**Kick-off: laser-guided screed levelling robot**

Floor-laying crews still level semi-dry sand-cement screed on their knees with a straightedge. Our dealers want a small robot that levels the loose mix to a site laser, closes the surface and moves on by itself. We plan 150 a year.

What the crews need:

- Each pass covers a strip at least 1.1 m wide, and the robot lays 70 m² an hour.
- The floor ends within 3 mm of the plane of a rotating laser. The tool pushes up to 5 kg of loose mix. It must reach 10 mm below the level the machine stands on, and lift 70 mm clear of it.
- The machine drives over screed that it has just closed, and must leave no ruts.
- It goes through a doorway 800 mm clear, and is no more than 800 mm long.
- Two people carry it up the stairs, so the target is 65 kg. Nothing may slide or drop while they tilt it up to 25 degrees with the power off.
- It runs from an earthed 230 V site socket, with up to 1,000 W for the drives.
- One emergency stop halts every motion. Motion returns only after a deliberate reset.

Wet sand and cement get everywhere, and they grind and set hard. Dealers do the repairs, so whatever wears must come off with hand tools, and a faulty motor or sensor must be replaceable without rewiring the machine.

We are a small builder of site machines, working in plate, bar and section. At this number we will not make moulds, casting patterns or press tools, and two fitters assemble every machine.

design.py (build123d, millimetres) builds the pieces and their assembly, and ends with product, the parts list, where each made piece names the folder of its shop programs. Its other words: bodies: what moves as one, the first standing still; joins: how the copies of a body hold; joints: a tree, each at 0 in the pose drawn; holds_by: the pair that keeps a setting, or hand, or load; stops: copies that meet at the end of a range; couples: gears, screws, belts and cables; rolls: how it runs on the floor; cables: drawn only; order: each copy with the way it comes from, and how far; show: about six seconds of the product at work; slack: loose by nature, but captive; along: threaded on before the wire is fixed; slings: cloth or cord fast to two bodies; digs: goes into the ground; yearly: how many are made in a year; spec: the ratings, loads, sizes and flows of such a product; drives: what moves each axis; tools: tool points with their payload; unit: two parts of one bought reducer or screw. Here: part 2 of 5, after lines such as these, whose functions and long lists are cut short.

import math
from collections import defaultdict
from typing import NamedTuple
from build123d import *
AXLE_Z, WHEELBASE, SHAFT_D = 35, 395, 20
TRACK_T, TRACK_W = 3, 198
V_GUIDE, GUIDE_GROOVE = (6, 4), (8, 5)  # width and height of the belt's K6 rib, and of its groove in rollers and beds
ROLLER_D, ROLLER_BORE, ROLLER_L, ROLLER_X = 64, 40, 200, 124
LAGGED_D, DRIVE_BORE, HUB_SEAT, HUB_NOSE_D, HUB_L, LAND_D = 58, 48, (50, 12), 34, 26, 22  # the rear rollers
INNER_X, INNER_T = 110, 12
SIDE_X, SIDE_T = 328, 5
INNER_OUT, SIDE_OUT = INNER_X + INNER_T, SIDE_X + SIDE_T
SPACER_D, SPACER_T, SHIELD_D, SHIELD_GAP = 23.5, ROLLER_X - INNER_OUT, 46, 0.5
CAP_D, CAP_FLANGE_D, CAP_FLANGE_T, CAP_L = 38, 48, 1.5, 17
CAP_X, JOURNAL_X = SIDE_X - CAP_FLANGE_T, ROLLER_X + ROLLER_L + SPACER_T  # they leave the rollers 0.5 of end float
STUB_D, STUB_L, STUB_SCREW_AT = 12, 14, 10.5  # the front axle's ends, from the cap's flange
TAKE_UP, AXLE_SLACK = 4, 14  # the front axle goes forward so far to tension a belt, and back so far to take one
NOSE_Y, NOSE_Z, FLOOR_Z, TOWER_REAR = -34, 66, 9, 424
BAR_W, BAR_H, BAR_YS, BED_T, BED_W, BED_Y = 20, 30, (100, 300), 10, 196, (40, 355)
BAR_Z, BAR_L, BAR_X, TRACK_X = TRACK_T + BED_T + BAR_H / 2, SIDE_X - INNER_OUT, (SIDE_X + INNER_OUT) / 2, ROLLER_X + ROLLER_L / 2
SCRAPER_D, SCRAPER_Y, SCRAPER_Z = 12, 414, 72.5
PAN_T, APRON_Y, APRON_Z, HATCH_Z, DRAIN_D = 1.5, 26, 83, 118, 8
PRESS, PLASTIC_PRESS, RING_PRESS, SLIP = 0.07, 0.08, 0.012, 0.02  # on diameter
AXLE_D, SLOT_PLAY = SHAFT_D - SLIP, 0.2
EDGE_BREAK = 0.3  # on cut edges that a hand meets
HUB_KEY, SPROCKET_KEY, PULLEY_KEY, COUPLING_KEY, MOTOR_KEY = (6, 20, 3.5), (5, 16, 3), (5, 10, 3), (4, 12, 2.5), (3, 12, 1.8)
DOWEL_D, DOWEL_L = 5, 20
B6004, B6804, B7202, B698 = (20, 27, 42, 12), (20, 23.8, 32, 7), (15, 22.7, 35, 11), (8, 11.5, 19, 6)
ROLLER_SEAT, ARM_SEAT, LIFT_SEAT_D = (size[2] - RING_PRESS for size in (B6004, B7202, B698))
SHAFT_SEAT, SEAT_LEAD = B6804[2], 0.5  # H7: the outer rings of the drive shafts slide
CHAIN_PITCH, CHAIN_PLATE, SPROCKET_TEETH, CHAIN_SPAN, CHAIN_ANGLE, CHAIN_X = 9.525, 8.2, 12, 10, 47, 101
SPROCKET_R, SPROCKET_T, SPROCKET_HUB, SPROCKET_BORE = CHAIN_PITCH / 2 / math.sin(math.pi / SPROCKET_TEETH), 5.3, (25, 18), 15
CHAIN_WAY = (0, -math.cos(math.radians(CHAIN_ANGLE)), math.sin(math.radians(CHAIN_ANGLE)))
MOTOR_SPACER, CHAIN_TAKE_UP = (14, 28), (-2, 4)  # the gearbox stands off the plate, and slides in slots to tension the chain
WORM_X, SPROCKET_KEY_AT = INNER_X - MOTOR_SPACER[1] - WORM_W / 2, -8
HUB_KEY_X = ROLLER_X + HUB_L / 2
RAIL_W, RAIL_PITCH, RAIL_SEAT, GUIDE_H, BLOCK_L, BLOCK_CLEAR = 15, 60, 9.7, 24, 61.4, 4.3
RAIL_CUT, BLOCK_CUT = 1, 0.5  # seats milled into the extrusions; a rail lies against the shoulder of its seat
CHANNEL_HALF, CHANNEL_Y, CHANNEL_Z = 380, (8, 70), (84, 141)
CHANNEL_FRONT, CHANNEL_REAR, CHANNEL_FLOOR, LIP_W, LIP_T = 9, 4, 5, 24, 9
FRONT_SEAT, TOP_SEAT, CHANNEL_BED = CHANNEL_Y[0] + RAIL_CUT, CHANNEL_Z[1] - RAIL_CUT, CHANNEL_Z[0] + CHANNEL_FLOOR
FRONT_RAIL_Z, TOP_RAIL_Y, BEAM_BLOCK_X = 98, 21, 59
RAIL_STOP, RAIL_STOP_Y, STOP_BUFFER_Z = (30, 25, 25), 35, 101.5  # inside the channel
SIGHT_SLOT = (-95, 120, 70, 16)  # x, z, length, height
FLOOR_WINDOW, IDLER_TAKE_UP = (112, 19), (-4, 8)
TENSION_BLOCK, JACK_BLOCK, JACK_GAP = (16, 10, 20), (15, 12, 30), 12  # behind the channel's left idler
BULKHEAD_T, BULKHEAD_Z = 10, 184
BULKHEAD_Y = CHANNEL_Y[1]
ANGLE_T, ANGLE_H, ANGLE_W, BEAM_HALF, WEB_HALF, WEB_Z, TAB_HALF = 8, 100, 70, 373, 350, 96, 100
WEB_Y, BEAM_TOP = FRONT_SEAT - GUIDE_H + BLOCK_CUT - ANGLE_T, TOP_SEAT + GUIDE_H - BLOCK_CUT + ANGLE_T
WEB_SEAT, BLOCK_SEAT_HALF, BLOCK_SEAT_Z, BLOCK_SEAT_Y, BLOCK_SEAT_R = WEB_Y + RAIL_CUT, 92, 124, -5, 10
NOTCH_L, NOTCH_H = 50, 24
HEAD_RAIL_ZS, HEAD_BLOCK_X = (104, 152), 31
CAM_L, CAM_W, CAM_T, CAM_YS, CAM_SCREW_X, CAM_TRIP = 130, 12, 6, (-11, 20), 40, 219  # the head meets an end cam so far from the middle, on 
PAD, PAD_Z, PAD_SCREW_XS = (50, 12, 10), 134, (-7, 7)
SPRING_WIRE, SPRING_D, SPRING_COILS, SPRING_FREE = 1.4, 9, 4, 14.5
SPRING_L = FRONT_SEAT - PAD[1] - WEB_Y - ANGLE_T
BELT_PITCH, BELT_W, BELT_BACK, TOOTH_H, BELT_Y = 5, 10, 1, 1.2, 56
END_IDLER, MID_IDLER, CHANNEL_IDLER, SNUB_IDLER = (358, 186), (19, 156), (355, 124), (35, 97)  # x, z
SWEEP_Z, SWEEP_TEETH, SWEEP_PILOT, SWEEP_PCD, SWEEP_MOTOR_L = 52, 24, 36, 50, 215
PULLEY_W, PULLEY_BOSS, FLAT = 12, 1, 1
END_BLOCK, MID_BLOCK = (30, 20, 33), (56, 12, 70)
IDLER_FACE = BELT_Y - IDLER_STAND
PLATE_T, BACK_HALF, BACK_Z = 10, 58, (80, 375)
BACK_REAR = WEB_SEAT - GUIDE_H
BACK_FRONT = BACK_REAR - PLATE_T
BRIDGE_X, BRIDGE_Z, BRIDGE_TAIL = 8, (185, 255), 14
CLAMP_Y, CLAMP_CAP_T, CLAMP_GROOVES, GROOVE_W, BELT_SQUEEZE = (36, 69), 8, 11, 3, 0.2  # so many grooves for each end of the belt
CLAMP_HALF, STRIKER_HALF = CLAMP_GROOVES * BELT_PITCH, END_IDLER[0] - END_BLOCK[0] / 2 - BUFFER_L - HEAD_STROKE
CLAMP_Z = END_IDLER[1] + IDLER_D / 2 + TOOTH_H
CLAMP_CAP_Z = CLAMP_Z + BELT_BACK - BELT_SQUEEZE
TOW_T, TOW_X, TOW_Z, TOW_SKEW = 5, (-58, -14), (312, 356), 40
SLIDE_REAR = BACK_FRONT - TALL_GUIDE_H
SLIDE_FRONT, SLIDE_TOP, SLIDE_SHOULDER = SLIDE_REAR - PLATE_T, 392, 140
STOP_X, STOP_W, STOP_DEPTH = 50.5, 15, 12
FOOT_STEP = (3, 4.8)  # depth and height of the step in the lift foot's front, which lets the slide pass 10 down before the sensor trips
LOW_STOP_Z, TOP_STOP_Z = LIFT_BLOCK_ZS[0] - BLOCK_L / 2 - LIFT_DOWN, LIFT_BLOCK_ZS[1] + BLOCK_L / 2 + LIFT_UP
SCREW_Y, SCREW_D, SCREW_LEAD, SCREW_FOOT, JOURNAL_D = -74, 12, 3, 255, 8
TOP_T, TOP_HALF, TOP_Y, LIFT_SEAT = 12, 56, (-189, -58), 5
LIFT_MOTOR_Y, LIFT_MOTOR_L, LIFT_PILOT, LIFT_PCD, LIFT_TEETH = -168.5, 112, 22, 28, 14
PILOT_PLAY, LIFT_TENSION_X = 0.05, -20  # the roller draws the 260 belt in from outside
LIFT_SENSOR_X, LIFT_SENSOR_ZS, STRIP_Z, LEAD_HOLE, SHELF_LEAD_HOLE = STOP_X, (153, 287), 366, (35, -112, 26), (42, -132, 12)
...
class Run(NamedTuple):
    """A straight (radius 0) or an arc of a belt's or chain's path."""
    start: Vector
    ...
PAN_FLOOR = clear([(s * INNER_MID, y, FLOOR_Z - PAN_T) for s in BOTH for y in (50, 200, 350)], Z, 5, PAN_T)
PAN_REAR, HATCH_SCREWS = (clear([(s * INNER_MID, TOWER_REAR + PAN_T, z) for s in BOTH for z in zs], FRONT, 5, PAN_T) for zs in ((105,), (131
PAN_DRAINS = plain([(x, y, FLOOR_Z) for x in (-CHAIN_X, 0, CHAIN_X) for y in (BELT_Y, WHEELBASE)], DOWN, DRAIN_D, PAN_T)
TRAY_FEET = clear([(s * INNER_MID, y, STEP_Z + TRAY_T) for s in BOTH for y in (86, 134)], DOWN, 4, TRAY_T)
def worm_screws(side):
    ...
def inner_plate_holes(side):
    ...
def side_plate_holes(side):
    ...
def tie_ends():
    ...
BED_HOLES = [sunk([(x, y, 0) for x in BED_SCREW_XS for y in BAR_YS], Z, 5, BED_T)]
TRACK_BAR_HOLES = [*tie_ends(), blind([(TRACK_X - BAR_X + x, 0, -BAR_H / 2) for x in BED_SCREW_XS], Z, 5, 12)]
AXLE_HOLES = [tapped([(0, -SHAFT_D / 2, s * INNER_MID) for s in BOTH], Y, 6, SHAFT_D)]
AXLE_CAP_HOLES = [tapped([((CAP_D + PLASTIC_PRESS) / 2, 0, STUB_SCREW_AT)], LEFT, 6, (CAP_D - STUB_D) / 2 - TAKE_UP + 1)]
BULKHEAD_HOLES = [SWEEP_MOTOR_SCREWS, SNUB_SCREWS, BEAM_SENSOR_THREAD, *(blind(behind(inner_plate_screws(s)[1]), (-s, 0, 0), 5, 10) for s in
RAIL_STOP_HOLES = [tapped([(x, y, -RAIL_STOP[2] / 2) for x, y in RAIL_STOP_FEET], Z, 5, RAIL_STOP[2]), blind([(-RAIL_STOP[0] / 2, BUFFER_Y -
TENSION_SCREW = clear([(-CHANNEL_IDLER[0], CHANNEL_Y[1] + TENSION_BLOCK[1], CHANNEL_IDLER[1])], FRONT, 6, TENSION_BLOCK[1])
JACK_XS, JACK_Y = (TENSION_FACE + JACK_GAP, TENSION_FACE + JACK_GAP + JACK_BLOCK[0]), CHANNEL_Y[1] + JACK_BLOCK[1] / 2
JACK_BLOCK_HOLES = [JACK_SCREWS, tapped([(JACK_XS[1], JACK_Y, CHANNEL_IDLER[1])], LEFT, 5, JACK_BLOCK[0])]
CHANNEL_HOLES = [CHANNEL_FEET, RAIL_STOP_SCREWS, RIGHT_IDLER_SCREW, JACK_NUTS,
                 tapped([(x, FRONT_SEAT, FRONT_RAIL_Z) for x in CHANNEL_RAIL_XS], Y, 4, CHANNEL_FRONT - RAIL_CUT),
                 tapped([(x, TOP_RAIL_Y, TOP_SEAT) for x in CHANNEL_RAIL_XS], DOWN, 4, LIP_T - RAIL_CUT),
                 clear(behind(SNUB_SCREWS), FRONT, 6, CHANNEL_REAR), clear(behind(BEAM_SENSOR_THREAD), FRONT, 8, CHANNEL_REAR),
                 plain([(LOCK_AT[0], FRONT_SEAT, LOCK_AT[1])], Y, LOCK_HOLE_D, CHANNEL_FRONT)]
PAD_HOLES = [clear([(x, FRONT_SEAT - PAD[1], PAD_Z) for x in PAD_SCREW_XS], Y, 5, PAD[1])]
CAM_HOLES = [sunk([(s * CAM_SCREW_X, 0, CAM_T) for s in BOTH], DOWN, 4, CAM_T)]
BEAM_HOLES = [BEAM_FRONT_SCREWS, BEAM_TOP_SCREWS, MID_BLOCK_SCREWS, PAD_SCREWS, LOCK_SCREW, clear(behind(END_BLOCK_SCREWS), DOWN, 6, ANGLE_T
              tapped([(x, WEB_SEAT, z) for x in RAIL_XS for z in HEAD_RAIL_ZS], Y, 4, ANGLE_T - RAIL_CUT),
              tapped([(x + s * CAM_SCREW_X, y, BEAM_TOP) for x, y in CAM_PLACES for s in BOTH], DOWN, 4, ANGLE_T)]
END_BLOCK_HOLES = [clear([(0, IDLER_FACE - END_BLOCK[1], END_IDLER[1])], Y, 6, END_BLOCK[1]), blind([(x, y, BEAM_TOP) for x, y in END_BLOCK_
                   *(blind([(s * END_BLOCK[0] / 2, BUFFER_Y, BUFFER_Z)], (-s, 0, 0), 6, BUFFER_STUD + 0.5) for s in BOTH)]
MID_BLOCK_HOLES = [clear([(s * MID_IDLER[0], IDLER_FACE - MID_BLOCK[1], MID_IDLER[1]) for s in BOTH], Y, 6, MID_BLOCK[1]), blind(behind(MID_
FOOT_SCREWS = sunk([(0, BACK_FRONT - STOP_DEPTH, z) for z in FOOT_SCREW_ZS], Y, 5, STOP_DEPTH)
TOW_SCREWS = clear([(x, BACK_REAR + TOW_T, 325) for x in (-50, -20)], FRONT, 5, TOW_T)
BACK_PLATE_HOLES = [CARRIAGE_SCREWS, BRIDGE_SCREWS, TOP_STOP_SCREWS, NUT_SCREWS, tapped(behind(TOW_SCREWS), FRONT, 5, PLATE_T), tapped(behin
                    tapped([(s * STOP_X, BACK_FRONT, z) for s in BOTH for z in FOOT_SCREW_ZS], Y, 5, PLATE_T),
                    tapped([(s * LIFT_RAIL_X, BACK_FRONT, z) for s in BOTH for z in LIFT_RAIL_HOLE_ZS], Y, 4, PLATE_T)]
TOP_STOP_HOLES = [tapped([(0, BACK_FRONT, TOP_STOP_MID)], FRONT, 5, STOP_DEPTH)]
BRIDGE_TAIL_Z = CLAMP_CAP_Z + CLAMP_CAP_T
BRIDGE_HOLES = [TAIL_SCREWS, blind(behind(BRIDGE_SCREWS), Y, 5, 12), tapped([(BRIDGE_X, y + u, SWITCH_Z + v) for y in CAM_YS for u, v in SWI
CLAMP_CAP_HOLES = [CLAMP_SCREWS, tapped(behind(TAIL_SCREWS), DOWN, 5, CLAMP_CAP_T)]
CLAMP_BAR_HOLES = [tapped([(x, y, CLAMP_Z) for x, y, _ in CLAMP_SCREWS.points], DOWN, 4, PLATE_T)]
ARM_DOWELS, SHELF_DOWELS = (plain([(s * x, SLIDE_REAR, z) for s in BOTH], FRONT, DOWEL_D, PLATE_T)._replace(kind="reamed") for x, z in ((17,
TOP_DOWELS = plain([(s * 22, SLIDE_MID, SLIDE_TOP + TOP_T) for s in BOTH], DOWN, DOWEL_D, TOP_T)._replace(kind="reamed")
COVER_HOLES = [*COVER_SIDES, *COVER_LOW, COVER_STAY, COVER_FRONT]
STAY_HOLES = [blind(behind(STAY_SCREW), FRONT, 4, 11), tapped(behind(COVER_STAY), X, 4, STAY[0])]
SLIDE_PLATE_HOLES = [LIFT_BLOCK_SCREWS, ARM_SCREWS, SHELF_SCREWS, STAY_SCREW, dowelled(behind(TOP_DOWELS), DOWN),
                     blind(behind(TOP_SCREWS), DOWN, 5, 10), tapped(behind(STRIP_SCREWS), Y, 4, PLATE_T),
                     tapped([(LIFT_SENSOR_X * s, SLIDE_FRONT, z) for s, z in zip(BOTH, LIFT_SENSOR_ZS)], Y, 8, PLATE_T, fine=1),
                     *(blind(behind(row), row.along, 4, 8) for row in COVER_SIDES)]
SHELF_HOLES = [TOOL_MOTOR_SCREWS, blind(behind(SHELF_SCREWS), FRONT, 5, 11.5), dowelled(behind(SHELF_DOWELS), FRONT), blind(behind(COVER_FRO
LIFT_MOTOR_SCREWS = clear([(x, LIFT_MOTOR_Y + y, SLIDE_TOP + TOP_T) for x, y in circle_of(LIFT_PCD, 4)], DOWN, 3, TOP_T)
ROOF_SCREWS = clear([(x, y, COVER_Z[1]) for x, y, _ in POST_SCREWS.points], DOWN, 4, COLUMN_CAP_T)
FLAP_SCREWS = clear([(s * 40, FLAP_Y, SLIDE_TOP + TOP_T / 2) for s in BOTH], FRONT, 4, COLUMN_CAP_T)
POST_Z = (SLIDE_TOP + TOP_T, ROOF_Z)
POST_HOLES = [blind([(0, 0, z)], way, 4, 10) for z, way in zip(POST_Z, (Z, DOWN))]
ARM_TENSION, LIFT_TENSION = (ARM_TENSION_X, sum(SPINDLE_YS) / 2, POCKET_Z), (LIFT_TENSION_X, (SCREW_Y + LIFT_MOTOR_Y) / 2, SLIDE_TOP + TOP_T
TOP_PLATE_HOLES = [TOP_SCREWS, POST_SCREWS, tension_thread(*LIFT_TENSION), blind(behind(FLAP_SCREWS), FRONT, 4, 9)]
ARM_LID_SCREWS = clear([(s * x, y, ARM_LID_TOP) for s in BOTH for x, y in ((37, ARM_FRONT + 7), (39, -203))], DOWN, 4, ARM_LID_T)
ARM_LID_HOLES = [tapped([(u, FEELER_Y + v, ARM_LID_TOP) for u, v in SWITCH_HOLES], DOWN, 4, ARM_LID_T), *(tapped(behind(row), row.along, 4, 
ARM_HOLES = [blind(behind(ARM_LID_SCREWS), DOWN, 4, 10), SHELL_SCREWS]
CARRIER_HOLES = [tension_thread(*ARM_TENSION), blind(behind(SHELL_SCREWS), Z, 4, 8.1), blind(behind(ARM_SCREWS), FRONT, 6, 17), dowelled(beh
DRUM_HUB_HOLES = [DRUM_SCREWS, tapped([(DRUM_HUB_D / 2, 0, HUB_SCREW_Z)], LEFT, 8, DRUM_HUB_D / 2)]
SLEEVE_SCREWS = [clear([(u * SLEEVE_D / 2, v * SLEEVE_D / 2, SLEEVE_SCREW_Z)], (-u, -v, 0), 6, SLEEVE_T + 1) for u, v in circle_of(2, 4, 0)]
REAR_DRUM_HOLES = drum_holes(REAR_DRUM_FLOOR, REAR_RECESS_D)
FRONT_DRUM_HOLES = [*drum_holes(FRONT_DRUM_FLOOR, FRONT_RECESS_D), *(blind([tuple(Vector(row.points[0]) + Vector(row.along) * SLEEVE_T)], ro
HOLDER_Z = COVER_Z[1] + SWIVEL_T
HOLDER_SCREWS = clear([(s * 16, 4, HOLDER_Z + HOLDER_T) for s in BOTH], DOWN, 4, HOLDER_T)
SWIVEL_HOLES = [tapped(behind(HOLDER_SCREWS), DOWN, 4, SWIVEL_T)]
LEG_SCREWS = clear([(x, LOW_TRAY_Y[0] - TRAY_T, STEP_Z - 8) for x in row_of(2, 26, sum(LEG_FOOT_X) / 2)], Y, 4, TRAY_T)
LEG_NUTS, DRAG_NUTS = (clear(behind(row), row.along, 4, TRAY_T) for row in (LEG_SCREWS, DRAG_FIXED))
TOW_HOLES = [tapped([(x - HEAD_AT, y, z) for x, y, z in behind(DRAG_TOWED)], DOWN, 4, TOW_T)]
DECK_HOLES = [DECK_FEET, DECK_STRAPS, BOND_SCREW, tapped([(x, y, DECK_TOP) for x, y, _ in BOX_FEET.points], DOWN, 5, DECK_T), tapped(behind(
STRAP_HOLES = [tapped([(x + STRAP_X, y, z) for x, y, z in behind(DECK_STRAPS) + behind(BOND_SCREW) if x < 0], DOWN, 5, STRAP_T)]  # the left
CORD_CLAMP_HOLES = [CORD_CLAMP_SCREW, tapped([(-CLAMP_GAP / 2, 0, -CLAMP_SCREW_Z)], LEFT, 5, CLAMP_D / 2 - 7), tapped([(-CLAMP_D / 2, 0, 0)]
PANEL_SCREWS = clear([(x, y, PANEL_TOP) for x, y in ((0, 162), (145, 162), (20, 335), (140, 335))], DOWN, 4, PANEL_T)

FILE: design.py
DIN_SCREWS = clear([(x, DIN_AT[1], PANEL_TOP + 1) for x in row_of(2, DIN_L - 16, DIN_AT[0])], DOWN, 4, 1)
STANDOFFS = plain([(BOARD_AT[0] + x, BOARD_AT[1] + y, PANEL_Z) for x, y in BOARD_HOLES], Z, 4.2, PANEL_T)
PANEL_NUTS = clear([*behind(DIN_SCREWS), (*EARTH_AT, PANEL_TOP)], DOWN, 4, PANEL_T)


# ---------------------------------------------------------------- chassis

def make_inner_plate(side):
    corners = [(NOSE_Y, FLOOR_Z, 14), (TOWER_REAR, FLOOR_Z, 4), (TOWER_REAR, DECK_Z), (BOX_Y[0], DECK_Z), (BOX_Y[0], STEP_Z), (LOW_TRAY_Y[0] + TRAY_T + 1, STEP_Z, 2),
               (LOW_TRAY_Y[0] + TRAY_T + 1, BULKHEAD_Z), (BULKHEAD_Y, BULKHEAD_Z), (BULKHEAD_Y, CHANNEL_Z[0]), (CHANNEL_Y[0], CHANNEL_Z[0]), (CHANNEL_Y[0], NOSE_Z, 3), (NOSE_Y, NOSE_Z, 14)]
    slot_mid = sum(CHAIN_TAKE_UP) / 2
    with BuildPart() as part:
        extrude(outline(at_x(side * INNER_X), corners), INNER_T, dir=(side, 0, 0))
        with BuildSketch(at_x(side * INNER_X)):
            with Locations(((AXLE_SLACK - TAKE_UP) / 2, AXLE_Z)):
                SlotCenterToCenter(AXLE_SLACK + TAKE_UP, SHAFT_D + SLOT_PLAY)
            with Locations(*[(y + CHAIN_WAY[1] * slot_mid, z + CHAIN_WAY[2] * slot_mid) for _, y, z in worm_screws(side).points]):
                SlotCenterToCenter(CHAIN_TAKE_UP[1] - CHAIN_TAKE_UP[0], CLEARANCE[6], rotation=-CHAIN_ANGLE)
            with Locations((WHEELBASE, AXLE_Z)):
                Circle(B6804[2] / 2 - 2)
        extrude(amount=INNER_T, dir=(side, 0, 0), mode=Mode.SUBTRACT)
        seat(SHAFT_SEAT, (side * INNER_OUT, WHEELBASE, AXLE_Z), (-side, 0, 0), B6804[3])
        drill(*inner_plate_holes(side))
    return part.part


def make_side_plate(side):
    low, nose, top, ear, front, rear = 6, 70, 80, 88, -37, 432
    corners = [(front, low, 31), (rear, low, 30), (rear, ear, 13), (398, ear, 13), (384, top, 13), (30, top, 13), (12, nose, 13), (front, nose, 31)]
    with BuildPart() as part:
        extrude(outline(at_x(side * SIDE_X), corners), SIDE_T, dir=(side, 0, 0))
        with BuildSketch(at_x(side * SIDE_X)):
            with Locations((0, AXLE_Z), (WHEELBASE, AXLE_Z)):
                Circle(CAP_D / 2)
        extrude(amount=SIDE_T, dir=(side, 0, 0), mode=Mode.SUBTRACT)
        drill(*side_plate_holes(side))
    return part.part


def make_bulkhead():
    with BuildPart() as part:
        block((-INNER_X, INNER_X), (BULKHEAD_Y, BULKHEAD_Y + BULKHEAD_T), (FLOOR_Z, BULKHEAD_Z))
        round_bar(SWEEP_PILOT + 0.3, (0, BULKHEAD_Y, SWEEP_Z), Y, BULKHEAD_T, Mode.SUBTRACT)
        drill(*BULKHEAD_HOLES)
    return part.part


def make_belly_pan(broken=EDGE_BREAK):
    low = FLOOR_Z - PAN_T
    with BuildPart() as part:
        extrude(folded(Plane.YZ, [(APRON_Y, APRON_Z), (APRON_Y, low), (TOWER_REAR + PAN_T, low), (TOWER_REAR + PAN_T, HATCH_Z - 0.5)], PAN_T), INNER_OUT, both=True)
        for s in BOTH:
            block((s * (INNER_X - 0.5), s * INNER_OUT), (APRON_Y, APRON_Y + 12), (low, APRON_Z), Mode.SUBTRACT)
        break_rim(part, PAN_T, broken)
        drill(PAN_FLOOR, PAN_REAR, PAN_DRAINS)
    return part.part


def make_tower_cover(broken=EDGE_BREAK):  # gives a hand the way to the plugs
    with BuildPart() as part:
        extrude(rounded_rectangle(at_y(TOWER_REAR), (-INNER_OUT, INNER_OUT), (HATCH_Z, DECK_Z - 1), 3), PAN_T, dir=Y)
        break_rim(part, PAN_T, broken)
        drill(HATCH_SCREWS)
    return part.part


def make_track_bar():
    with BuildPart() as part:
        Box(BAR_L, BAR_W, BAR_H)
        drill(*TRACK_BAR_HOLES)
    return part.part


def make_scraper():
    with BuildPart() as part:
        round_bar(SCRAPER_D, (-BAR_L / 2, 0, 0), X, BAR_L)
        drill(*tie_ends())
    return part.part


def make_slide_bed():  # bears the belt's lower run, flush with the rollers
    with BuildPart() as part:
        with BuildSketch():
            with Locations((0, sum(BED_Y) / 2)):
                RectangleRounded(BED_W, BED_Y[1] - BED_Y[0], 6)
        extrude(amount=BED_T)
        block(row_of(2, GUIDE_GROOVE[0]), BED_Y, (0, GUIDE_GROOVE[1]), Mode.SUBTRACT)
        drill(*BED_HOLES)
    return part.part


GROOVE_ZS, GROOVE_D = row_of(2, GUIDE_GROOVE[0], ROLLER_L / 2), ROLLER_D - 2 * GUIDE_GROOVE[1]


def roller_profile(d, bore, seat_d, seat_l):
    """A tube with a seat in each end, and the groove for the belt's rib."""
    ends, (near, far) = chamfered(d, 0, ROLLER_L, 1), GROOVE_ZS
    seat_end = [(seat_d + 1, 0), (seat_d, 0.5), (seat_d, seat_l), (bore, seat_l)]
    return [*ends[:2], (d, near), (GROOVE_D, near), (GROOVE_D, far), (d, far), *ends[2:]], seat_end + [(across, ROLLER_L - z) for across, z in seat_end[::-1]]


ROLLER, DRIVE_ROLLER = roller_profile(ROLLER_D, ROLLER_BORE, ROLLER_SEAT, B6004[3]), roller_profile(LAGGED_D, DRIVE_BORE, *HUB_SEAT)
ROLLER_HUB = ([*chamfered(HUB_SEAT[0] + PRESS, 0, HUB_SEAT[1]), (HUB_NOSE_D, HUB_SEAT[1]), (HUB_NOSE_D, HUB_L - 1), (HUB_NOSE_D - 2, HUB_L)], chamfered(LAND_D, 0, HUB_L, -0.3))
# A spacer's boss bears on the inner ring, and its disc leaves only a slit before the bearing's seal.
SPACER = ([(SHIELD_D, 0), (SHIELD_D, SPACER_T - SHIELD_GAP), (SPACER_D, SPACER_T - SHIELD_GAP), (SPACER_D, SPACER_T)], [(SHAFT_D + 0.2, 0), (SHAFT_D + 0.2, SPACER_T)])
MOTOR_SPACER_PROFILE = (chamfered(MOTOR_SPACER[0], 0, MOTOR_SPACER[1], 0.3), [(CLEARANCE[6], 0), (CLEARANCE[6], MOTOR_SPACER[1])])
CAP_OUTSIDE = [(CAP_FLANGE_D, 0), (CAP_FLANGE_D, CAP_FLANGE_T), (CAP_D + PLASTIC_PRESS, CAP_FLANGE_T), (CAP_D + PLASTIC_PRESS, CAP_L - 1.5), (CAP_D - 3, CAP_L)]  # the side plate traps its flange
CAP_FLOOR, CAP_SEAT = B6804[3] + 2, SHAFT_SEAT + PLASTIC_PRESS  # the seat closes to size as the cap is pressed in
BEARING_CAP = (CAP_OUTSIDE, [(CAP_SEAT + 1, 0), (CAP_SEAT, 0.5), (CAP_SEAT, B6804[3]), (B6804[2] - 4, B6804[3]), (B6804[2] - 4, CAP_FLOOR), (0, CAP_FLOOR)])
STUB_SLOT_DEPTH, AXLE_END = STUB_L + 0.5, CAP_X + STUB_L
AXLE_HALF = [(AXLE_D, JOURNAL_X - 0.5), (AXLE_D - 1, JOURNAL_X), (STUB_D - 0.1, JOURNAL_X), (STUB_D - 0.1, AXLE_END - 1), (STUB_D - 2.1, AXLE_END)]
AXLE = ([(d, -z) for d, z in AXLE_HALF[::-1]] + AXLE_HALF,)
# A drive shaft steps down both ways from the land of its hubs; only the two journals are ground to k5.
SPROCKET_SEAT, JOURNAL = (CHAIN_X - SPROCKET_HUB[1] - 1, CHAIN_X + SPROCKET_T / 2), SHAFT_D + RING_PRESS
JOURNALS = [(INNER_OUT - B6804[3], ROLLER_X), (ROLLER_X + ROLLER_L, JOURNAL_X + B6804[3])]
SHAFT = ([*chamfered(SPROCKET_BORE - SLIP, *SPROCKET_SEAT)[:2], (SPROCKET_BORE - SLIP, SPROCKET_SEAT[1]), (SHAFT_D - 1, SPROCKET_SEAT[1]), (SHAFT_D - 1, JOURNALS[0][0] - 0.5),
          *((JOURNAL, z) for z in JOURNALS[0]), (LAND_D - SLIP, JOURNALS[0][1]), (LAND_D - SLIP, JOURNALS[1][0]), *((JOURNAL, z) for z in JOURNALS[1]), (SHAFT_D - 1, JOURNALS[1][1] + 0.5)],)
SHAFT_KEYS = [(LAND_D, HUB_KEY_X, HUB_KEY), (SPROCKET_BORE, CHAIN_X + SPROCKET_KEY_AT, SPROCKET_KEY)]


def make_turned(profile, holes=()):
    with BuildPart() as part:
        turned(*profile)
        drill(*holes)
    return part.part


def make_roller():
    return make_turned(ROLLER)


def make_drive_roller():
    return make_turned(DRIVE_ROLLER)


def make_spacer():
    return make_turned(SPACER)


def make_motor_spacer():
    return make_turned(MOTOR_SPACER_PROFILE)


def make_bearing_cap():
    return make_turned(BEARING_CAP)


def make_axle_cap():  # the axle's end slides in its slot, pushed by a set screw from the rear
    with BuildPart() as part:
        turned(CAP_OUTSIDE)
        with BuildSketch():
            SlotCenterToCenter(2 * TAKE_UP, STUB_D)
        extrude(amount=STUB_SLOT_DEPTH, mode=Mode.SUBTRACT)
        drill(*AXLE_CAP_HOLES)
    return part.part


def make_front_axle():
    return make_turned(AXLE, AXLE_HOLES)


def make_roller_hub():
    with BuildPart() as part:
        turned(*ROLLER_HUB)
        keyway(LAND_D, (0, HUB_L), HUB_KEY)
    return part.part


def make_drive_shaft():
    with BuildPart() as part:
        turned(*SHAFT)
        for key in SHAFT_KEYS:
            keyseat(*key)
    return part.part


def make_deck():
    with BuildPart() as part:
        extrude(rounded_rectangle(at_z(DECK_Z), (-BOX_HALF, BOX_HALF), BOX_Y, 4), DECK_T)
        extrude(rounded_rectangle(at_z(DECK_Z), *SOCKET_WAY, 8), DECK_T, mode=Mode.SUBTRACT)
        drill(*DECK_HOLES)
    return part.part


def make_lower_tray(broken=EDGE_BREAK):
    top = STEP_Z + TRAY_T
    with BuildPart() as part:
        extrude(folded(at_x(LOW_TRAY_X[0]), [(LOW_TRAY_Y[1], top), (LOW_TRAY_Y[0], top), (LOW_TRAY_Y[0], top - LOW_TRAY_LIP - 1)], TRAY_T), LOW_TRAY_X[1] - LOW_TRAY_X[0], dir=X)
        break_rim(part, TRAY_T, broken)
        with BuildSketch(at_z(STEP_Z)):  # the way for the cables, which passes their plugs
            with Locations(TRAY_HOLE[:2]):
                SlotOverall(*TRAY_HOLE[2:], rotation=90)
        extrude(amount=TRAY_T, mode=Mode.SUBTRACT)
        drill(TRAY_FEET, LEG_NUTS, DRAG_NUTS)
    return part.part


def make_upper_tray(broken=EDGE_BREAK):  # both ends are bent down, and lead the drag chain on
    front, foot, tip = LOW_TRAY_Y[0] - TRAY_T, STEP_Z - LOW_TRAY_LIP + 1, HIGH_TRAY_TIP * math.sqrt(0.5)
    edge, rear, root, (left, right) = front + 3 * TRAY_T, HIGH_TRAY_Y - 3 * TRAY_T, HIGH_TRAY_Z - 2 * TRAY_T, HIGH_TRAY_X
    with BuildPart() as part:
        extrude(folded(at_y(edge), [(right + tip, HIGH_TRAY_Z - tip), (right, HIGH_TRAY_Z), (left, HIGH_TRAY_Z), (left - tip, HIGH_TRAY_Z - tip)], TRAY_T), rear - edge, dir=Y)
        extrude(folded(at_x(left + HIGH_TRAY_TIP), [(HIGH_TRAY_Y, HIGH_TRAY_Z - HIGH_TRAY_LIP), (HIGH_TRAY_Y, HIGH_TRAY_Z), (rear, HIGH_TRAY_Z)], TRAY_T), right - left - 2 * HIGH_TRAY_TIP, dir=X)
        extrude(folded(at_x(LEG_TOP_X[0]), [(edge, HIGH_TRAY_Z), (front, HIGH_TRAY_Z), (front, root - 6)], TRAY_T), LEG_TOP_X[1] - LEG_TOP_X[0], dir=X)
        extrude(outline(at_y(front), [(LEG_TOP_X[0], root - 6), (LEG_FOOT_X[0], foot, 3), (LEG_FOOT_X[1], foot, 3), (LEG_TOP_X[1], root - 6)]), TRAY_T, dir=Y)
        break_rim(part, TRAY_T, broken)
        drill(LEG_SCREWS, clear([(HIGH_TRAY_HOLE_X, y, HIGH_TRAY_Z) for y in row_of(2, 26, (edge + rear) / 2)], DOWN, 4, TRAY_T))
    return part.part


FRAME_SIDE = [(FRAME_END, FRAME_Y[1], FRAME_Z[0]), (FRAME_HALF, FRAME_Y[1], FRAME_Z[0]), (FRAME_HALF, FRAME_Y[1], FRAME_Z[1]), (FRAME_HALF, FRAME_Y[0], FRAME_Z[1])]
FRAME_CORNERS = FRAME_SIDE + [(-x, y, z) for x, y, z in FRAME_SIDE[::-1]]


def make_frame_tube():
    with BuildPart() as part:
        with BuildLine() as path:
            FilletPolyline(*FRAME_CORNERS, radius=TUBE_R)
        with BuildSketch(Plane(origin=FRAME_CORNERS[0], z_dir=X)):
            Circle(TUBE_D / 2)
            Circle(TUBE_D / 2 - TUBE_WALL, mode=Mode.SUBTRACT)
        sweep(path=path.line)
    return part.part


def make_frame_strap():
    with BuildPart() as part:
        block((-STRAP_W / 2, STRAP_W / 2), STRAP_Y, (DECK_Z - STRAP_T, DECK_Z))
        drill(*STRAP_HOLES)
    return part.part


def make_cord_clamp():
    with BuildPart() as part:
        with BuildSketch(Plane.XZ):
            Circle(CLAMP_D / 2)
            Circle(TUBE_D / 2, mode=Mode.SUBTRACT)
            with Locations((-CLAMP_GAP / 2, 0)):
                Rectangle(CLAMP_D, CLAMP_D, align=(Align.MIN, Align.CENTER), mode=Mode.SUBTRACT)
            with Locations((-CLAMP_LAND, CLAMP_SCREW_Z - 9)):
                RectangleRounded(CLAMP_D, CLAMP_D, 4.5, align=(Align.MAX, Align.MIN), mode=Mode.SUBTRACT)
        extrude(amount=CLAMP_T / 2, both=True)
        drill(*CORD_CLAMP_HOLES)
    return part.part


def rod_path():
    path, start, heading = [], Vector(ROD_START[0], ROD_START[2]), math.pi
    for straight, bend, radius in ROD_BENDS:
        for length, curve in ((straight, 0), (math.radians(abs(bend)) * radius, math.copysign(radius, bend))):
            path.append(Run(start, heading, length, curve))
            start, heading = path[-1].at(length)
    return [*path, Run(start, heading, ROD_TAIL, 0)]


def make_cord_arm():
    with BuildPart() as part:
        with BuildSketch(Plane(origin=ROD_START, z_dir=LEFT)):
            Circle(ROD_D / 2)
        sweep(path=at_y(CORD_Y) * Wire([run.edge() for run in rod_path()]))
    return part.part


def make_mounting_panel():  # notched for the box's corner post
    (left, right), (front, rear), post_x, post_y = PANEL_X, PANEL_Y, BOX_HALF - POST_REACH - 2.5, BOX_Y[0] + POST_REACH + 2.5
    with BuildPart() as part:
        extrude(outline(at_z(PANEL_Z), [(left, front, 5), (post_x, front, 3), (post_x, post_y, 3), (right, post_y, 3), (right, rear, 5), (left, rear, 5)]), PANEL_T, dir=Z)
        drill(PANEL_SCREWS, PANEL_NUTS, STANDOFFS)
    return part.part


def make_controller_board():
    with BuildPart() as part:
        with BuildSketch():
            Rectangle(*BOARD_SIZE)
            with Locations(*BOARD_HOLES):
                Circle(1.6, mode=Mode.SUBTRACT)
        extrude(amount=BOARD_T)
    return part.part


# ---------------------------------------------------------------- telescope

CHANNEL_SECTION = [(CHANNEL_Y[0], CHANNEL_Z[0]), (CHANNEL_Y[1], CHANNEL_Z[0]), (CHANNEL_Y[1], CHANNEL_Z[1]), (CHANNEL_Y[1] - CHANNEL_REAR, CHANNEL_Z[1]),
                   (CHANNEL_Y[1] - CHANNEL_REAR, CHANNEL_BED), (CHANNEL_Y[0] + CHANNEL_FRONT, CHANNEL_BED),
                   (CHANNEL_Y[0] + CHANNEL_FRONT, CHANNEL_Z[1] - LIP_T), (CHANNEL_Y[0] + LIP_W, CHANNEL_Z[1] - LIP_T), (CHANNEL_Y[0] + LIP_W, CHANNEL_Z[1]), (CHANNEL_Y[0], CHANNEL_Z[1])]
FLOOR_WINDOW_Y, FRONT_SHOULDER, TOP_SHOULDER = BELT_Y - 1, FRONT_RAIL_Z - RAIL_W / 2, TOP_RAIL_Y + RAIL_W / 2

def make_channel(broken=EDGE_BREAK):
    length = (-CHANNEL_HALF, CHANNEL_HALF)
    with BuildPart() as part:
        extrude(outline(Plane.YZ, CHANNEL_SECTION), CHANNEL_HALF, both=True)
        block(length, (CHANNEL_Y[0], FRONT_SEAT), (FRONT_SHOULDER, CHANNEL_Z[1]), Mode.SUBTRACT)
        block(length, (CHANNEL_Y[0], TOP_SHOULDER), (TOP_SEAT, CHANNEL_Z[1]), Mode.SUBTRACT)
        with BuildSketch(at_y(CHANNEL_Y[0])):
            with Locations(SIGHT_SLOT[:2]):
                SlotOverall(*SIGHT_SLOT[2:])
        extrude(amount=-CHANNEL_FRONT, mode=Mode.SUBTRACT)
        with BuildSketch(at_y(CHANNEL_Y[1])):  # the left idler is jacked along here to tension the belt
            with Locations((-CHANNEL_IDLER[0] - sum(IDLER_TAKE_UP) / 2, CHANNEL_IDLER[1])):
                SlotCenterToCenter(IDLER_TAKE_UP[1] - IDLER_TAKE_UP[0], CLEARANCE[6])
        extrude(amount=CHANNEL_REAR, mode=Mode.SUBTRACT)
        with BuildSketch(at_z(CHANNEL_Z[0])):
            with Locations((0, FLOOR_WINDOW_Y)):
                RectangleRounded(*FLOOR_WINDOW, 4.5)
        extrude(amount=CHANNEL_FLOOR, mode=Mode.SUBTRACT)
        break_ends(part, broken)
        drill(*CHANNEL_HOLES)
    return part.part


def make_tension_block():
    with BuildPart() as part:
        with Locations((-CHANNEL_IDLER[0], CHANNEL_Y[1] + TENSION_BLOCK[1] / 2, CHANNEL_IDLER[1])):
            Box(*TENSION_BLOCK)
        drill(TENSION_SCREW)
    return part.part


def make_jack_block():
    with BuildPart() as part:
        with Locations((sum(JACK_XS) / 2, JACK_Y, CHANNEL_IDLER[1])):
            Box(*JACK_BLOCK)
        drill(*JACK_BLOCK_HOLES)
    return part.part


HEAD_SEATS = [row_of(2, RAIL_W + 1, z + s * 0.5) for z, s in zip(HEAD_RAIL_ZS, (-1, 1))]  # the land between them is the shoulder of both
NOTCH_Z = sum(HEAD_RAIL_ZS) / 2


def web_outline(plane):
    top, low = BEAM_TOP - ANGLE_T, BEAM_TOP - ANGLE_H
    with BuildSketch() as web:
        add(outline(Plane.XY, [(-BEAM_HALF, BEAM_TOP), (-BEAM_HALF, top), (-WEB_HALF, top, 5.5), (-WEB_HALF, WEB_Z), (-TAB_HALF, WEB_Z, 5.5), (-TAB_HALF, low),
                               (TAB_HALF, low), (TAB_HALF, WEB_Z, 5.5), (WEB_HALF, WEB_Z), (WEB_HALF, top, 5.5), (BEAM_HALF, top), (BEAM_HALF, BEAM_TOP)]))
        with Locations((WEB_HALF, NOTCH_Z)):
            SlotOverall(2 * NOTCH_L, NOTCH_H, mode=Mode.SUBTRACT)
    return plane * web.sketch


def make_beam(broken=EDGE_BREAK):
    with BuildPart() as part:
        extrude(web_outline(at_y(WEB_Y)), ANGLE_T, dir=Y)
        block((-BEAM_HALF, BEAM_HALF), (WEB_Y, WEB_Y + ANGLE_W), (BEAM_TOP - ANGLE_T, BEAM_TOP))
        for zs in HEAD_SEATS:
            block((-BEAM_HALF, BEAM_HALF), (WEB_Y, WEB_SEAT), zs, Mode.SUBTRACT)
        extrude(rounded_rectangle(at_y(WEB_Y + ANGLE_T), (-BLOCK_SEAT_HALF, BLOCK_SEAT_HALF), (0, BLOCK_SEAT_Z), BLOCK_SEAT_R), BLOCK_CUT, dir=FRONT, mode=Mode.SUBTRACT)
        with BuildSketch(at_y(BLOCK_SEAT_Y)):
            with Locations((0, BEAM_TOP - ANGLE_T + BLOCK_CUT - BLOCK_SEAT_R)):
                SlotCenterToCenter(2 * BLOCK_SEAT_HALF, 2 * BLOCK_SEAT_R)
        extrude(amount=-ANGLE_W, mode=Mode.SUBTRACT)
        break_ends(part, broken)
        drill(*BEAM_HOLES)
    return part.part


def make_end_block():
    with BuildPart() as part:
        block((-END_BLOCK[0] / 2, END_BLOCK[0] / 2), (IDLER_FACE - END_BLOCK[1], IDLER_FACE), (BEAM_TOP, BEAM_TOP + END_BLOCK[2]))
        drill(*END_BLOCK_HOLES)
    return part.part


def make_idler_block():  # it hangs down into the channel, where it meets the buffers and passes the beam sensor
    with BuildPart() as part:
        block((-MID_BLOCK[0] / 2, MID_BLOCK[0] / 2), (IDLER_FACE - MID_BLOCK[1], IDLER_FACE), (BEAM_TOP - ANGLE_T - MID_BLOCK[2], BEAM_TOP - ANGLE_T))
        drill(*MID_BLOCK_HOLES)
    return part.part


def make_rail_stop():
    with BuildPart() as part:
        Box(*RAIL_STOP)
        drill(*RAIL_STOP_HOLES)
    return part.part


def make_drag_pad():
    with BuildPart() as part:
        with Locations((0, FRONT_SEAT - PAD[1] / 2, PAD_Z)):
            Box(*PAD)
        drill(*PAD_HOLES)
    return part.part


def make_pad_spring():
    return make_ring(SPRING_D - 2 * SPRING_WIRE, SPRING_D, SPRING_L)


def make_cam_strip():
    with BuildPart() as part:
        block((-CAM_L / 2, CAM_L / 2), (-CAM_W / 2, CAM_W / 2), (0, CAM_T))
        drill(*CAM_HOLES)
    return part.part


# ---------------------------------------------------------------- head

def make_back_plate():
    with BuildPart() as part:
        block((-BACK_HALF, BACK_HALF), (BACK_FRONT, BACK_REAR), BACK_Z)
        drill(*BACK_PLATE_HOLES)
    return part.part


def make_bridge():
    step, tail_top = CLAMP_Y[0] - 1, BRIDGE_TAIL_Z + BRIDGE_TAIL
    corners = [(BACK_REAR, BRIDGE_Z[0]), (step, BRIDGE_Z[0], 3), (step, BRIDGE_TAIL_Z), (CLAMP_Y[1], BRIDGE_TAIL_Z), (CLAMP_Y[1], tail_top, 2), (step, tail_top, 3), (step, BRIDGE_Z[1], 5), (BACK_REAR, BRIDGE_Z[1])]
    with BuildPart() as part:
        extrude(outline(at_x(BRIDGE_X), corners), PLATE_T, dir=LEFT)
        drill(*BRIDGE_HOLES)
    return part.part


def clamp_outline(z):
    """Long where it grips the belt, short where it meets the buffers."""
    step = BELT_Y - BELT_W / 2 - 2
    return outline(at_z(z), mirrored([(STRIKER_HALF, CLAMP_Y[0], 1), (STRIKER_HALF, step, 1), (CLAMP_HALF, step, 1), (CLAMP_HALF, CLAMP_Y[1], 2)]))


def make_clamp_cap():
    with BuildPart() as part:
        extrude(clamp_outline(CLAMP_CAP_Z), CLAMP_CAP_T, dir=Z)
        drill(*CLAMP_CAP_HOLES)
    return part.part


GROOVE_XS, GROOVE_DEPTH = row_of(2 * CLAMP_GROOVES, BELT_PITCH), TOOTH_H + 0.2


def make_clamp_bar():  # its grooves take the T5 teeth
    with BuildPart() as part:
        extrude(clamp_outline(CLAMP_Z), PLATE_T, dir=DOWN)
        with BuildSketch(at_z(CLAMP_Z)):
            with Locations(*[(x, BELT_Y) for x in GROOVE_XS]):
                SlotCenterToCenter(BELT_W, GROOVE_W, rotation=90)
        extrude(amount=-GROOVE_DEPTH, mode=Mode.SUBTRACT)
        drill(*CLAMP_BAR_HOLES)
    return part.part


def make_tow_arm():
    root, (left, right), far = BACK_REAR + 4 * TOW_T, TOW_X, DRAG_Y + DRAG_W / 2
    with BuildPart() as part:
        extrude(folded(at_x(left), [(root, TOW_Z[1]), (BACK_REAR, TOW_Z[1]), (BACK_REAR, TOW_Z[0])], TOW_T), right - left, dir=X)
        extrude(outline(at_z(TOW_Z[1]), [(left, root), (right, root), (right, root + 10, 10), (right - TOW_SKEW, far - 45, 10), (right - TOW_SKEW, far, 4),
                                         (left - TOW_SKEW, far, 4), (left - TOW_SKEW, far - 45, 10), (left, root + 10, 10)]), TOW_T, dir=DOWN)
        drill(TOW_SCREWS, *TOW_HOLES)
    return part.part


def make_lift_foot():
    with BuildPart() as part:
        block((-STOP_W / 2, STOP_W / 2), (BACK_FRONT - STOP_DEPTH, BACK_FRONT), (BACK_Z[0], LOW_STOP_Z))
        block((-STOP_W / 2, STOP_W / 2), (BACK_FRONT - STOP_DEPTH, BACK_FRONT - STOP_DEPTH + FOOT_STEP[0]), (LOW_STOP_Z - FOOT_STEP[1], LOW_STOP_Z), Mode.SUBTRACT)
        drill(FOOT_SCREWS)
    return part.part


def make_top_stop():
    with BuildPart() as part:
        block((-STOP_W / 2, STOP_W / 2), (BACK_FRONT - STOP_DEPTH, BACK_FRONT), (TOP_STOP_Z, BACK_Z[1]))
        drill(*TOP_STOP_HOLES)
    return part.part


def make_slide_plate():
    half = [(ARM_HALF, ARM_Z[0], 2), (ARM_HALF, SLIDE_SHOULDER, 3), (COVER_IN, SLIDE_SHOULDER), (COVER_IN, SLIDE_TOP)]
    with BuildPart() as part:
        extrude(outline(at_y(SLIDE_REAR), mirrored(half)), PLATE_T, dir=FRONT)
        drill(*SLIDE_PLATE_HOLES)
        hole_and_slot(ARM_DOWELS, SHELF_DOWELS)
    return part.part


def make_motor_shelf():
    half, front = COVER_IN - 3, COVER_Y[0] + COVER_T
    with BuildPart() as part:
        extrude(outline(at_z(SHELF_Z), [(-half, front, 2), (half, front, 2), (half, SLIDE_FRONT), (-half, SLIDE_FRONT)]), PLATE_T, dir=Z)
        for x, y, d in (SHELF_LEAD_HOLE, (0, REAR_SPINDLE_Y, TOOL_PILOT + PILOT_PLAY)):
            round_bar(d, (x, y, SHELF_Z), Z, PLATE_T, Mode.SUBTRACT)
        drill(*SHELF_HOLES)
    return part.part


def make_top_plate():
    with BuildPart() as part:
        with BuildSketch(at_z(SLIDE_TOP)):
            with Locations((0, sum(TOP_Y) / 2)):
                RectangleRounded(2 * TOP_HALF, TOP_Y[1] - TOP_Y[0], 5)
            for x, y, d in (LEAD_HOLE, (0, LIFT_MOTOR_Y, LIFT_PILOT + PILOT_PLAY), (0, SCREW_Y, B698[2] - 3)):
                with Locations((x, y)):
                    Circle(d / 2, mode=Mode.SUBTRACT)
        extrude(amount=TOP_T)
        for z, way in ((SLIDE_TOP, Z), (SLIDE_TOP + TOP_T, DOWN)):
            seat(LIFT_SEAT_D, (0, SCREW_Y, z), way, LIFT_SEAT)
        drill(LIFT_MOTOR_SCREWS, *TOP_PLATE_HOLES)
        hole_and_slot(TOP_DOWELS)
    return part.part


def make_cover_stay():
    with BuildPart() as part:
        block((-COVER_IN, STAY[0] - COVER_IN), (SLIDE_FRONT - STAY[1], SLIDE_FRONT), row_of(2, STAY[2], STAY_Z))
        drill(*STAY_HOLES)
    return part.part


def make_cap_post():
    with BuildPart() as part:
        round_bar(POST_D, (0, 0, POST_Z[0]), Z, POST_Z[1] - POST_Z[0])
        drill(*POST_HOLES)
    return part.part


def arm_outline(z, half=ARM_HALF, front=ARM_FRONT, corner=ARM_CORNER):
    return outline(at_z(z), [(-half, front, corner), (half, front, corner), (half, SLIDE_FRONT), (-half, SLIDE_FRONT)])


def carrier_outline(z, play=0.0):
    return arm_outline(z, CARRIER_HALF + play, CARRIER_FRONT - play, CARRIER_CORNER + play)


def make_tool_arm():
    with BuildPart() as part:
        extrude(arm_outline(ARM_Z[0]), ARM_Z[1] - ARM_Z[0], dir=Z)
        round_bar(SHELL_BOSS[0], (0, FRONT_SPINDLE_Y, SHELL_BOSS[1]), Z, ARM_Z[0] - SHELL_BOSS[1])
        extrude(carrier_outline(CARRIER_Z, SHELL_PLAY), ARM_Z[1] - CARRIER_Z, dir=Z, mode=Mode.SUBTRACT)
        for y in SPINDLE_YS:
            round_bar(BOSS_D + SHELL_PLAY, (0, y, BOSS_Z), Z, CARRIER_Z - BOSS_Z, Mode.SUBTRACT)
        drill(*ARM_HOLES)
    return part.part


def make_spindle_carrier():
    with BuildPart() as part:
        extrude(carrier_outline(CARRIER_Z), ARM_Z[1] - CARRIER_Z, dir=Z)
        with BuildSketch(at_z(POCKET_Z)):  # room for the belt and its tension roller, and for the belt to pass the pulley's flange
            SlotCenterPoint((0, ARM_TENSION[1]), (0, REAR_SPINDLE_Y), POCKET_W)
            with Locations(ARM_TENSION[:2]):
                SlotCenterToCenter(POCKET_BAY_L, 2 * TENSION_ROOM, rotation=90)
        extrude(amount=ARM_Z[1] - POCKET_Z, mode=Mode.SUBTRACT)
        for y in SPINDLE_YS:
            round_bar(BOSS_D, (0, y, BOSS_Z), Z, CARRIER_Z - BOSS_Z)
            round_bar(WEB_D, (0, y, BOSS_Z), Z, POCKET_Z - BOSS_Z, Mode.SUBTRACT)
            seat(ARM_SEAT, (0, y, POCKET_Z), DOWN, B7202[3])
            seat(ARM_SEAT, (0, y, BOSS_Z), Z, HIGH_BEARING_Z - WEB_T - BOSS_Z)
        drill(*CARRIER_HOLES)
    return part.part


def make_arm_lid():  # it widens under the column and closes it
    bend, root = 2 * ARM_LID_T, COVER_IN - 2 * ARM_LID_T
    half = [(ARM_HALF, ARM_FRONT, ARM_CORNER), (ARM_HALF, COVER_Y[0] + 3, 2), (COVER_IN - 2, COVER_Y[0] + 3, 3), (COVER_IN - 2, EAR_Y[0] - bend, 1), (root - 2, EAR_Y[0] - bend, 1),
            (root - 2, EAR_Y[1] + bend, 1), (COVER_IN - 2, EAR_Y[1] + bend, 1), (COVER_IN - 2, SLIDE_FRONT)]
    with BuildPart() as part:
        extrude(outline(at_z(ARM_Z[1]), mirrored(half)), ARM_LID_T, dir=Z)
        extrude(folded(at_y(EAR_Y[0]), [(-COVER_IN, EAR_TOP), (-COVER_IN, ARM_Z[1]), (COVER_IN, ARM_Z[1]), (COVER_IN, EAR_TOP)], ARM_LID_T), EAR_Y[1] - EAR_Y[0], dir=Y)
        with BuildSketch(at_z(ARM_Z[1])):  # open to the rear, so that it draws off the spindle
            SlotCenterPoint((0, SLIDE_FRONT), (0, REAR_SPINDLE_Y), SPINDLE_NUT[0] + 2)
        extrude(amount=ARM_LID_T, mode=Mode.SUBTRACT)
        drill(ARM_LID_SCREWS, *ARM_LID_HOLES)
    return part.part


FLAT_L, SPINDLE_JOURNAL = 10, (LOW_BEARING_Z, POCKET_Z)
SPINDLE_THREAD, FRONT_SPINDLE_TOP = (PULLEY_TOP - 0.5, PULLEY_TOP + SPINDLE_NUT[1] + 1), PULLEY_TOP - END_SPIGOT - 0.5
PULLEY_KEY_Z, COUPLING_KEY_Z = POCKET_Z + PULLEY_KEY[1] / 2 + 0.5, COUPLING_Z[0] + COUPLING_KEY[1] / 2 + 1
END_SCREW = sunk([(0, 0, PULLEY_TOP + END_WASHER[1])], DOWN, 5, END_WASHER[1] + END_SPIGOT)
END_THREAD = blind([(0, 0, FRONT_SPINDLE_TOP)], DOWN, 5, 13)


def spindle_profile(floor, *top):
    """The hub's seat, the stem that runs in the seal and bears on the lower bearing, the k5 journal, the pulley's seat."""
    low, shoulder, seat_d = floor - DRUM_SPIGOT[1] + 1, floor + DRUM_HUB_H, SPINDLE_D - SLIP
    return ([*chamfered(seat_d, low, shoulder)[:2], (seat_d, shoulder), (STEM_D - 1, shoulder), (STEM_D, shoulder + 0.5), (STEM_D, LOW_BEARING_Z),
             *((SPINDLE_D + RING_PRESS, z) for z in SPINDLE_JOURNAL), (seat_d, POCKET_Z + 0.5), *top],)


REAR_SPINDLE = spindle_profile(REAR_DRUM_FLOOR, *chamfered(SPINDLE_D - SLIP, *SPINDLE_THREAD)[2:], (COUPLING_BORE - SLIP, SPINDLE_THREAD[1]), *chamfered(COUPLING_BORE - SLIP, 0, REAR_SPINDLE_TOP)[2:])
FRONT_SPINDLE = spindle_profile(FRONT_DRUM_FLOOR, *chamfered(SPINDLE_D - SLIP, 0, FRONT_SPINDLE_TOP)[2:])
FRONT_KEYS = [(SPINDLE_D, PULLEY_KEY_Z, PULLEY_KEY)]
REAR_KEYS = [*FRONT_KEYS, (COUPLING_BORE, COUPLING_KEY_Z, COUPLING_KEY)]


def make_spindle(profile, floor, keys, *holes):
    with BuildPart() as part:
        turned(*profile)
        block((SPINDLE_D / 2 - FLAT, SPINDLE_D), (-SPINDLE_D, SPINDLE_D), row_of(2, FLAT_L, floor + HUB_SCREW_Z), Mode.SUBTRACT)
        for key in keys:
            keyseat(*key)
        drill(*holes)
    return part.part


def make_rear_spindle():
    return make_spindle(REAR_SPINDLE, REAR_DRUM_FLOOR, REAR_KEYS)


def make_front_spindle():
    return make_spindle(FRONT_SPINDLE, FRONT_DRUM_FLOOR, FRONT_KEYS, END_THREAD)


END_WASHER_PROFILE = ([(SPINDLE_D - 0.2, PULLEY_TOP - END_SPIGOT), (SPINDLE_D - 0.2, PULLEY_TOP), (END_WASHER[0], PULLEY_TOP), (END_WASHER[0], PULLEY_TOP + END_WASHER[1])],)
DRUM_HUB = ([*chamfered(DRUM_SPIGOT[0] - 0.05, -DRUM_SPIGOT[1], 0)[:2], (DRUM_SPIGOT[0] - 0.05, 0), *chamfered(DRUM_HUB_D, 0, DRUM_HUB_H, 1)], chamfered(SPINDLE_D, -DRUM_SPIGOT[1], DRUM_HUB_H, -0.3))
SPIGOT_DEPTH = DRUM_SPIGOT[1] + 0.5
recess = lambda d, floor, top: [(0, floor - SPIGOT_DEPTH), (DRUM_SPIGOT[0], floor - SPIGOT_DEPTH), (DRUM_SPIGOT[0], floor - 0.5), (DRUM_SPIGOT[0] + 1, floor), (d, floor), (d, top - 1), (d + 2, top)]
REAR_DRUM = ([(DRUM_D - 8, 0), (DRUM_D, 4), (DRUM_D, REAR_DRUM_TOP - 1.5), (DRUM_D - 3, REAR_DRUM_TOP)], recess(REAR_RECESS_D, REAR_DRUM_FLOOR, REAR_DRUM_TOP))
CORE_D, RIM_Z = SLEEVE_D - 2 * SLEEVE_T, FRONT_DRUM_Z[1] - RIM_H
FRONT_DRUM = ([(CORE_D - 2.2, FRONT_DRUM_Z[0]), (CORE_D - 0.2, FRONT_DRUM_Z[0] + 1), (CORE_D - 0.2, RIM_Z), (DRUM_D, RIM_Z), (DRUM_D, FRONT_DRUM_Z[1] - 1.5), (DRUM_D - 3, FRONT_DRUM_Z[1])],
              recess(FRONT_RECESS_D, FRONT_DRUM_FLOOR, FRONT_DRUM_Z[1]))
DRUM_SLEEVE = (chamfered(SLEEVE_D, FRONT_DRUM_Z[0], RIM_Z), [(CORE_D, FRONT_DRUM_Z[0]), (CORE_D, RIM_Z)])
SWIVEL = ([(7, COVER_Z[1] - SWIVEL_STUD), (8, COVER_Z[1] - SWIVEL_STUD + 0.5), (8, COVER_Z[1]), (SWIVEL_D, COVER_Z[1]), (SWIVEL_D, HOLDER_Z - 0.5), (SWIVEL_D - 1, HOLDER_Z)],)


def make_end_washer():
    return make_turned(END_WASHER_PROFILE, [END_SCREW])


def make_drum_hub():
    return make_turned(DRUM_HUB, DRUM_HUB_HOLES)


def make_rear_drum():
    return make_turned(REAR_DRUM, REAR_DRUM_HOLES)


def make_front_drum():
    return make_turned(FRONT_DRUM, FRONT_DRUM_HOLES)


def make_drum_sleeve():
    return make_turned(DRUM_SLEEVE, SLEEVE_SCREWS)


def make_swivel():
    return make_turned(SWIVEL, SWIVEL_HOLES)


def make_column_cover(broken=EDGE_BREAK):  # once the feeler is unscrewed it draws off to the front, and leaves the cap with its cables standing
    rear = COVER_Y[1] - COVER_GAP
    with BuildPart() as part:
        section = [(-COVER_HALF, rear), (-COVER_HALF, COVER_Y[0]), (COVER_HALF, COVER_Y[0]), (COVER_HALF, rear)]
        extrude(folded(at_z(COVER_Z[0]), section, COVER_T), ROOF_Z - COVER_GAP - COVER_Z[0], dir=Z)
        fillet(part.edges().filter_by(Axis.X).group_by(Axis.Y)[-1].group_by(Axis.Z)[-1], COLUMN_CAP_T)
        break_rim(part, COVER_T, broken)
        round_bar(GROMMET_HOLE, (FRONT_GROMMET[0], COVER_Y[0], FRONT_GROMMET[1]), Y, COVER_T, Mode.SUBTRACT)
        drill(*COVER_HOLES)
    return part.part


def make_column_cap():
    with BuildPart() as part:
        extrude(folded(Plane.YZ, [(FLAP_Y, SLIDE_TOP), (FLAP_Y, COVER_Z[1]), (COVER_Y[0], COVER_Z[1])], COLUMN_CAP_T), COVER_HALF, both=True)
        fillet(part.edges().filter_by(Axis.Z).group_by(Axis.Y)[0], 2 * COVER_T)
        drill(ROOF_SCREWS, FLAP_SCREWS, plain([(0, SWIVEL_Y, COVER_Z[1])], DOWN, 8.3, COLUMN_CAP_T), plain([(*TOP_GROMMET, COVER_Z[1])], DOWN, GROMMET_HOLE, COLUMN_CAP_T),
              plain([(COVER_GLAND[0], FLAP_Y, COVER_GLAND[1])], FRONT, 16.2, COLUMN_CAP_T))
    return part.part


def make_receiver_holder():
    with BuildPart() as part:
        extrude(folded(Plane.YZ, [(HOLDER_Y[0], HOLDER_TOP), (HOLDER_Y[0], HOLDER_Z), (HOLDER_Y[1], HOLDER_Z)], HOLDER_T), HOLDER_W / 2, both=True)
        fillet(part.edges().filter_by(Axis.Y).group_by(Axis.Z)[-1], 3)
        with BuildSketch(at_y(HOLDER_Y[0])):
            with Locations((KNOB_X, KNOB_Z)):
                SlotOverall(SLOT_NUT[2] + SLOT_CLEAR, TONGUE_W + SLOT_CLEAR, rotation=90)
        extrude(amount=-HOLDER_T, mode=Mode.SUBTRACT)
        drill(HOLDER_SCREWS)
    return part.part


# ---------------------------------------------------------------- bought pieces

def socket(across, top, depth):
    with BuildSketch(at_z(top)) as hexagon:
        RegularPolygon(across / 2, 6, major_radius=False)
    extrude(hexagon.sketch, -depth, mode=Mode.SUBTRACT)


def make_screw(kind, d, length):
    with BuildPart() as part:
        if kind == "Cap":
            head = {3: 5.5, 4: 7, 5: 8.5, 6: 10}[d]
            turned([(d, -length), (d, 0), (head, 0), (head, 0.9 * d), (head - 0.2 * d, d)])
            socket(d - 1, d, 0.55 * d)
        elif kind == "Button":
            head = {3: 5.7, 4: 7.6, 5: 9.5, 6: 10.5}[d]
            with BuildSketch(Plane.XZ):
                with BuildLine():
                    Polyline((0.4 * d, 0.55 * d), (0, 0.55 * d), (0, -length), (d / 2, -length), (d / 2, 0), (head / 2, 0), (head / 2, 0.08 * d))
                    RadiusArc((0.4 * d, 0.55 * d), (head / 2, 0.08 * d), 1.2 * d)
                make_face()
            revolve(axis=Axis.Z)
            socket(0.6 * d, 0.55 * d, 0.35 * d)
        elif kind == "Sunk":
            turned([(d, -length), (d, d * (1 - SUNK_HEAD) / 2), (SUNK_HEAD * d, 0)])
            socket(0.6 * d, 0, 0.4 * d)
        else:
            turned([(0.8 * d, -length), (d, 0.1 * d - length), (d, 0)])
            socket(d / 2, 0, 0.4 * length)
    return part.part


def make_ring(bore, outside, width):
    return make_turned(([(outside, 0), (outside, width)], [(bore, 0), (bore, width)]))

def make_nut(d, across, height):
    with BuildPart() as part:
        with BuildSketch():
            RegularPolygon(across / 2, 6, major_radius=False)
            Circle(d / 2, mode=Mode.SUBTRACT)
        extrude(amount=height)
    return part.part


def make_key(key):
    with BuildPart() as part:
        with BuildSketch():
            SlotOverall(key[1], key[0])
        extrude(amount=key[0])
    return part.part


def make_dowel():
    return make_turned((chamfered(DOWEL_D, 0, DOWEL_L),))


def make_track():  # the rib is drawn without its taper
    root, height = V_GUIDE
    with BuildPart() as part:
        with BuildSketch(Plane.YZ):
            SlotCenterToCenter(WHEELBASE, ROLLER_D + 2 * TRACK_T)
            SlotCenterToCenter(WHEELBASE, ROLLER_D - 2 * height, mode=Mode.SUBTRACT)
        extrude(amount=TRACK_W / 2, both=True)
        for s in BOTH:
            with BuildSketch(at_x(s * root / 2)):
                SlotCenterToCenter(WHEELBASE, ROLLER_D)
            extrude(amount=s * TRACK_W, mode=Mode.SUBTRACT)
    return part.part


def rail_section(play=0.0):
    half = [(RAIL_W / 2 + play, 0), (RAIL_W / 2 + play, 5 + play), (5.5 + play, 7), (5.5 + play, 9), (RAIL_W / 2 + play, 11 - play), (RAIL_W / 2 + play, RAIL_W + play)]
    return outline(Plane.YZ, mirrored(half))
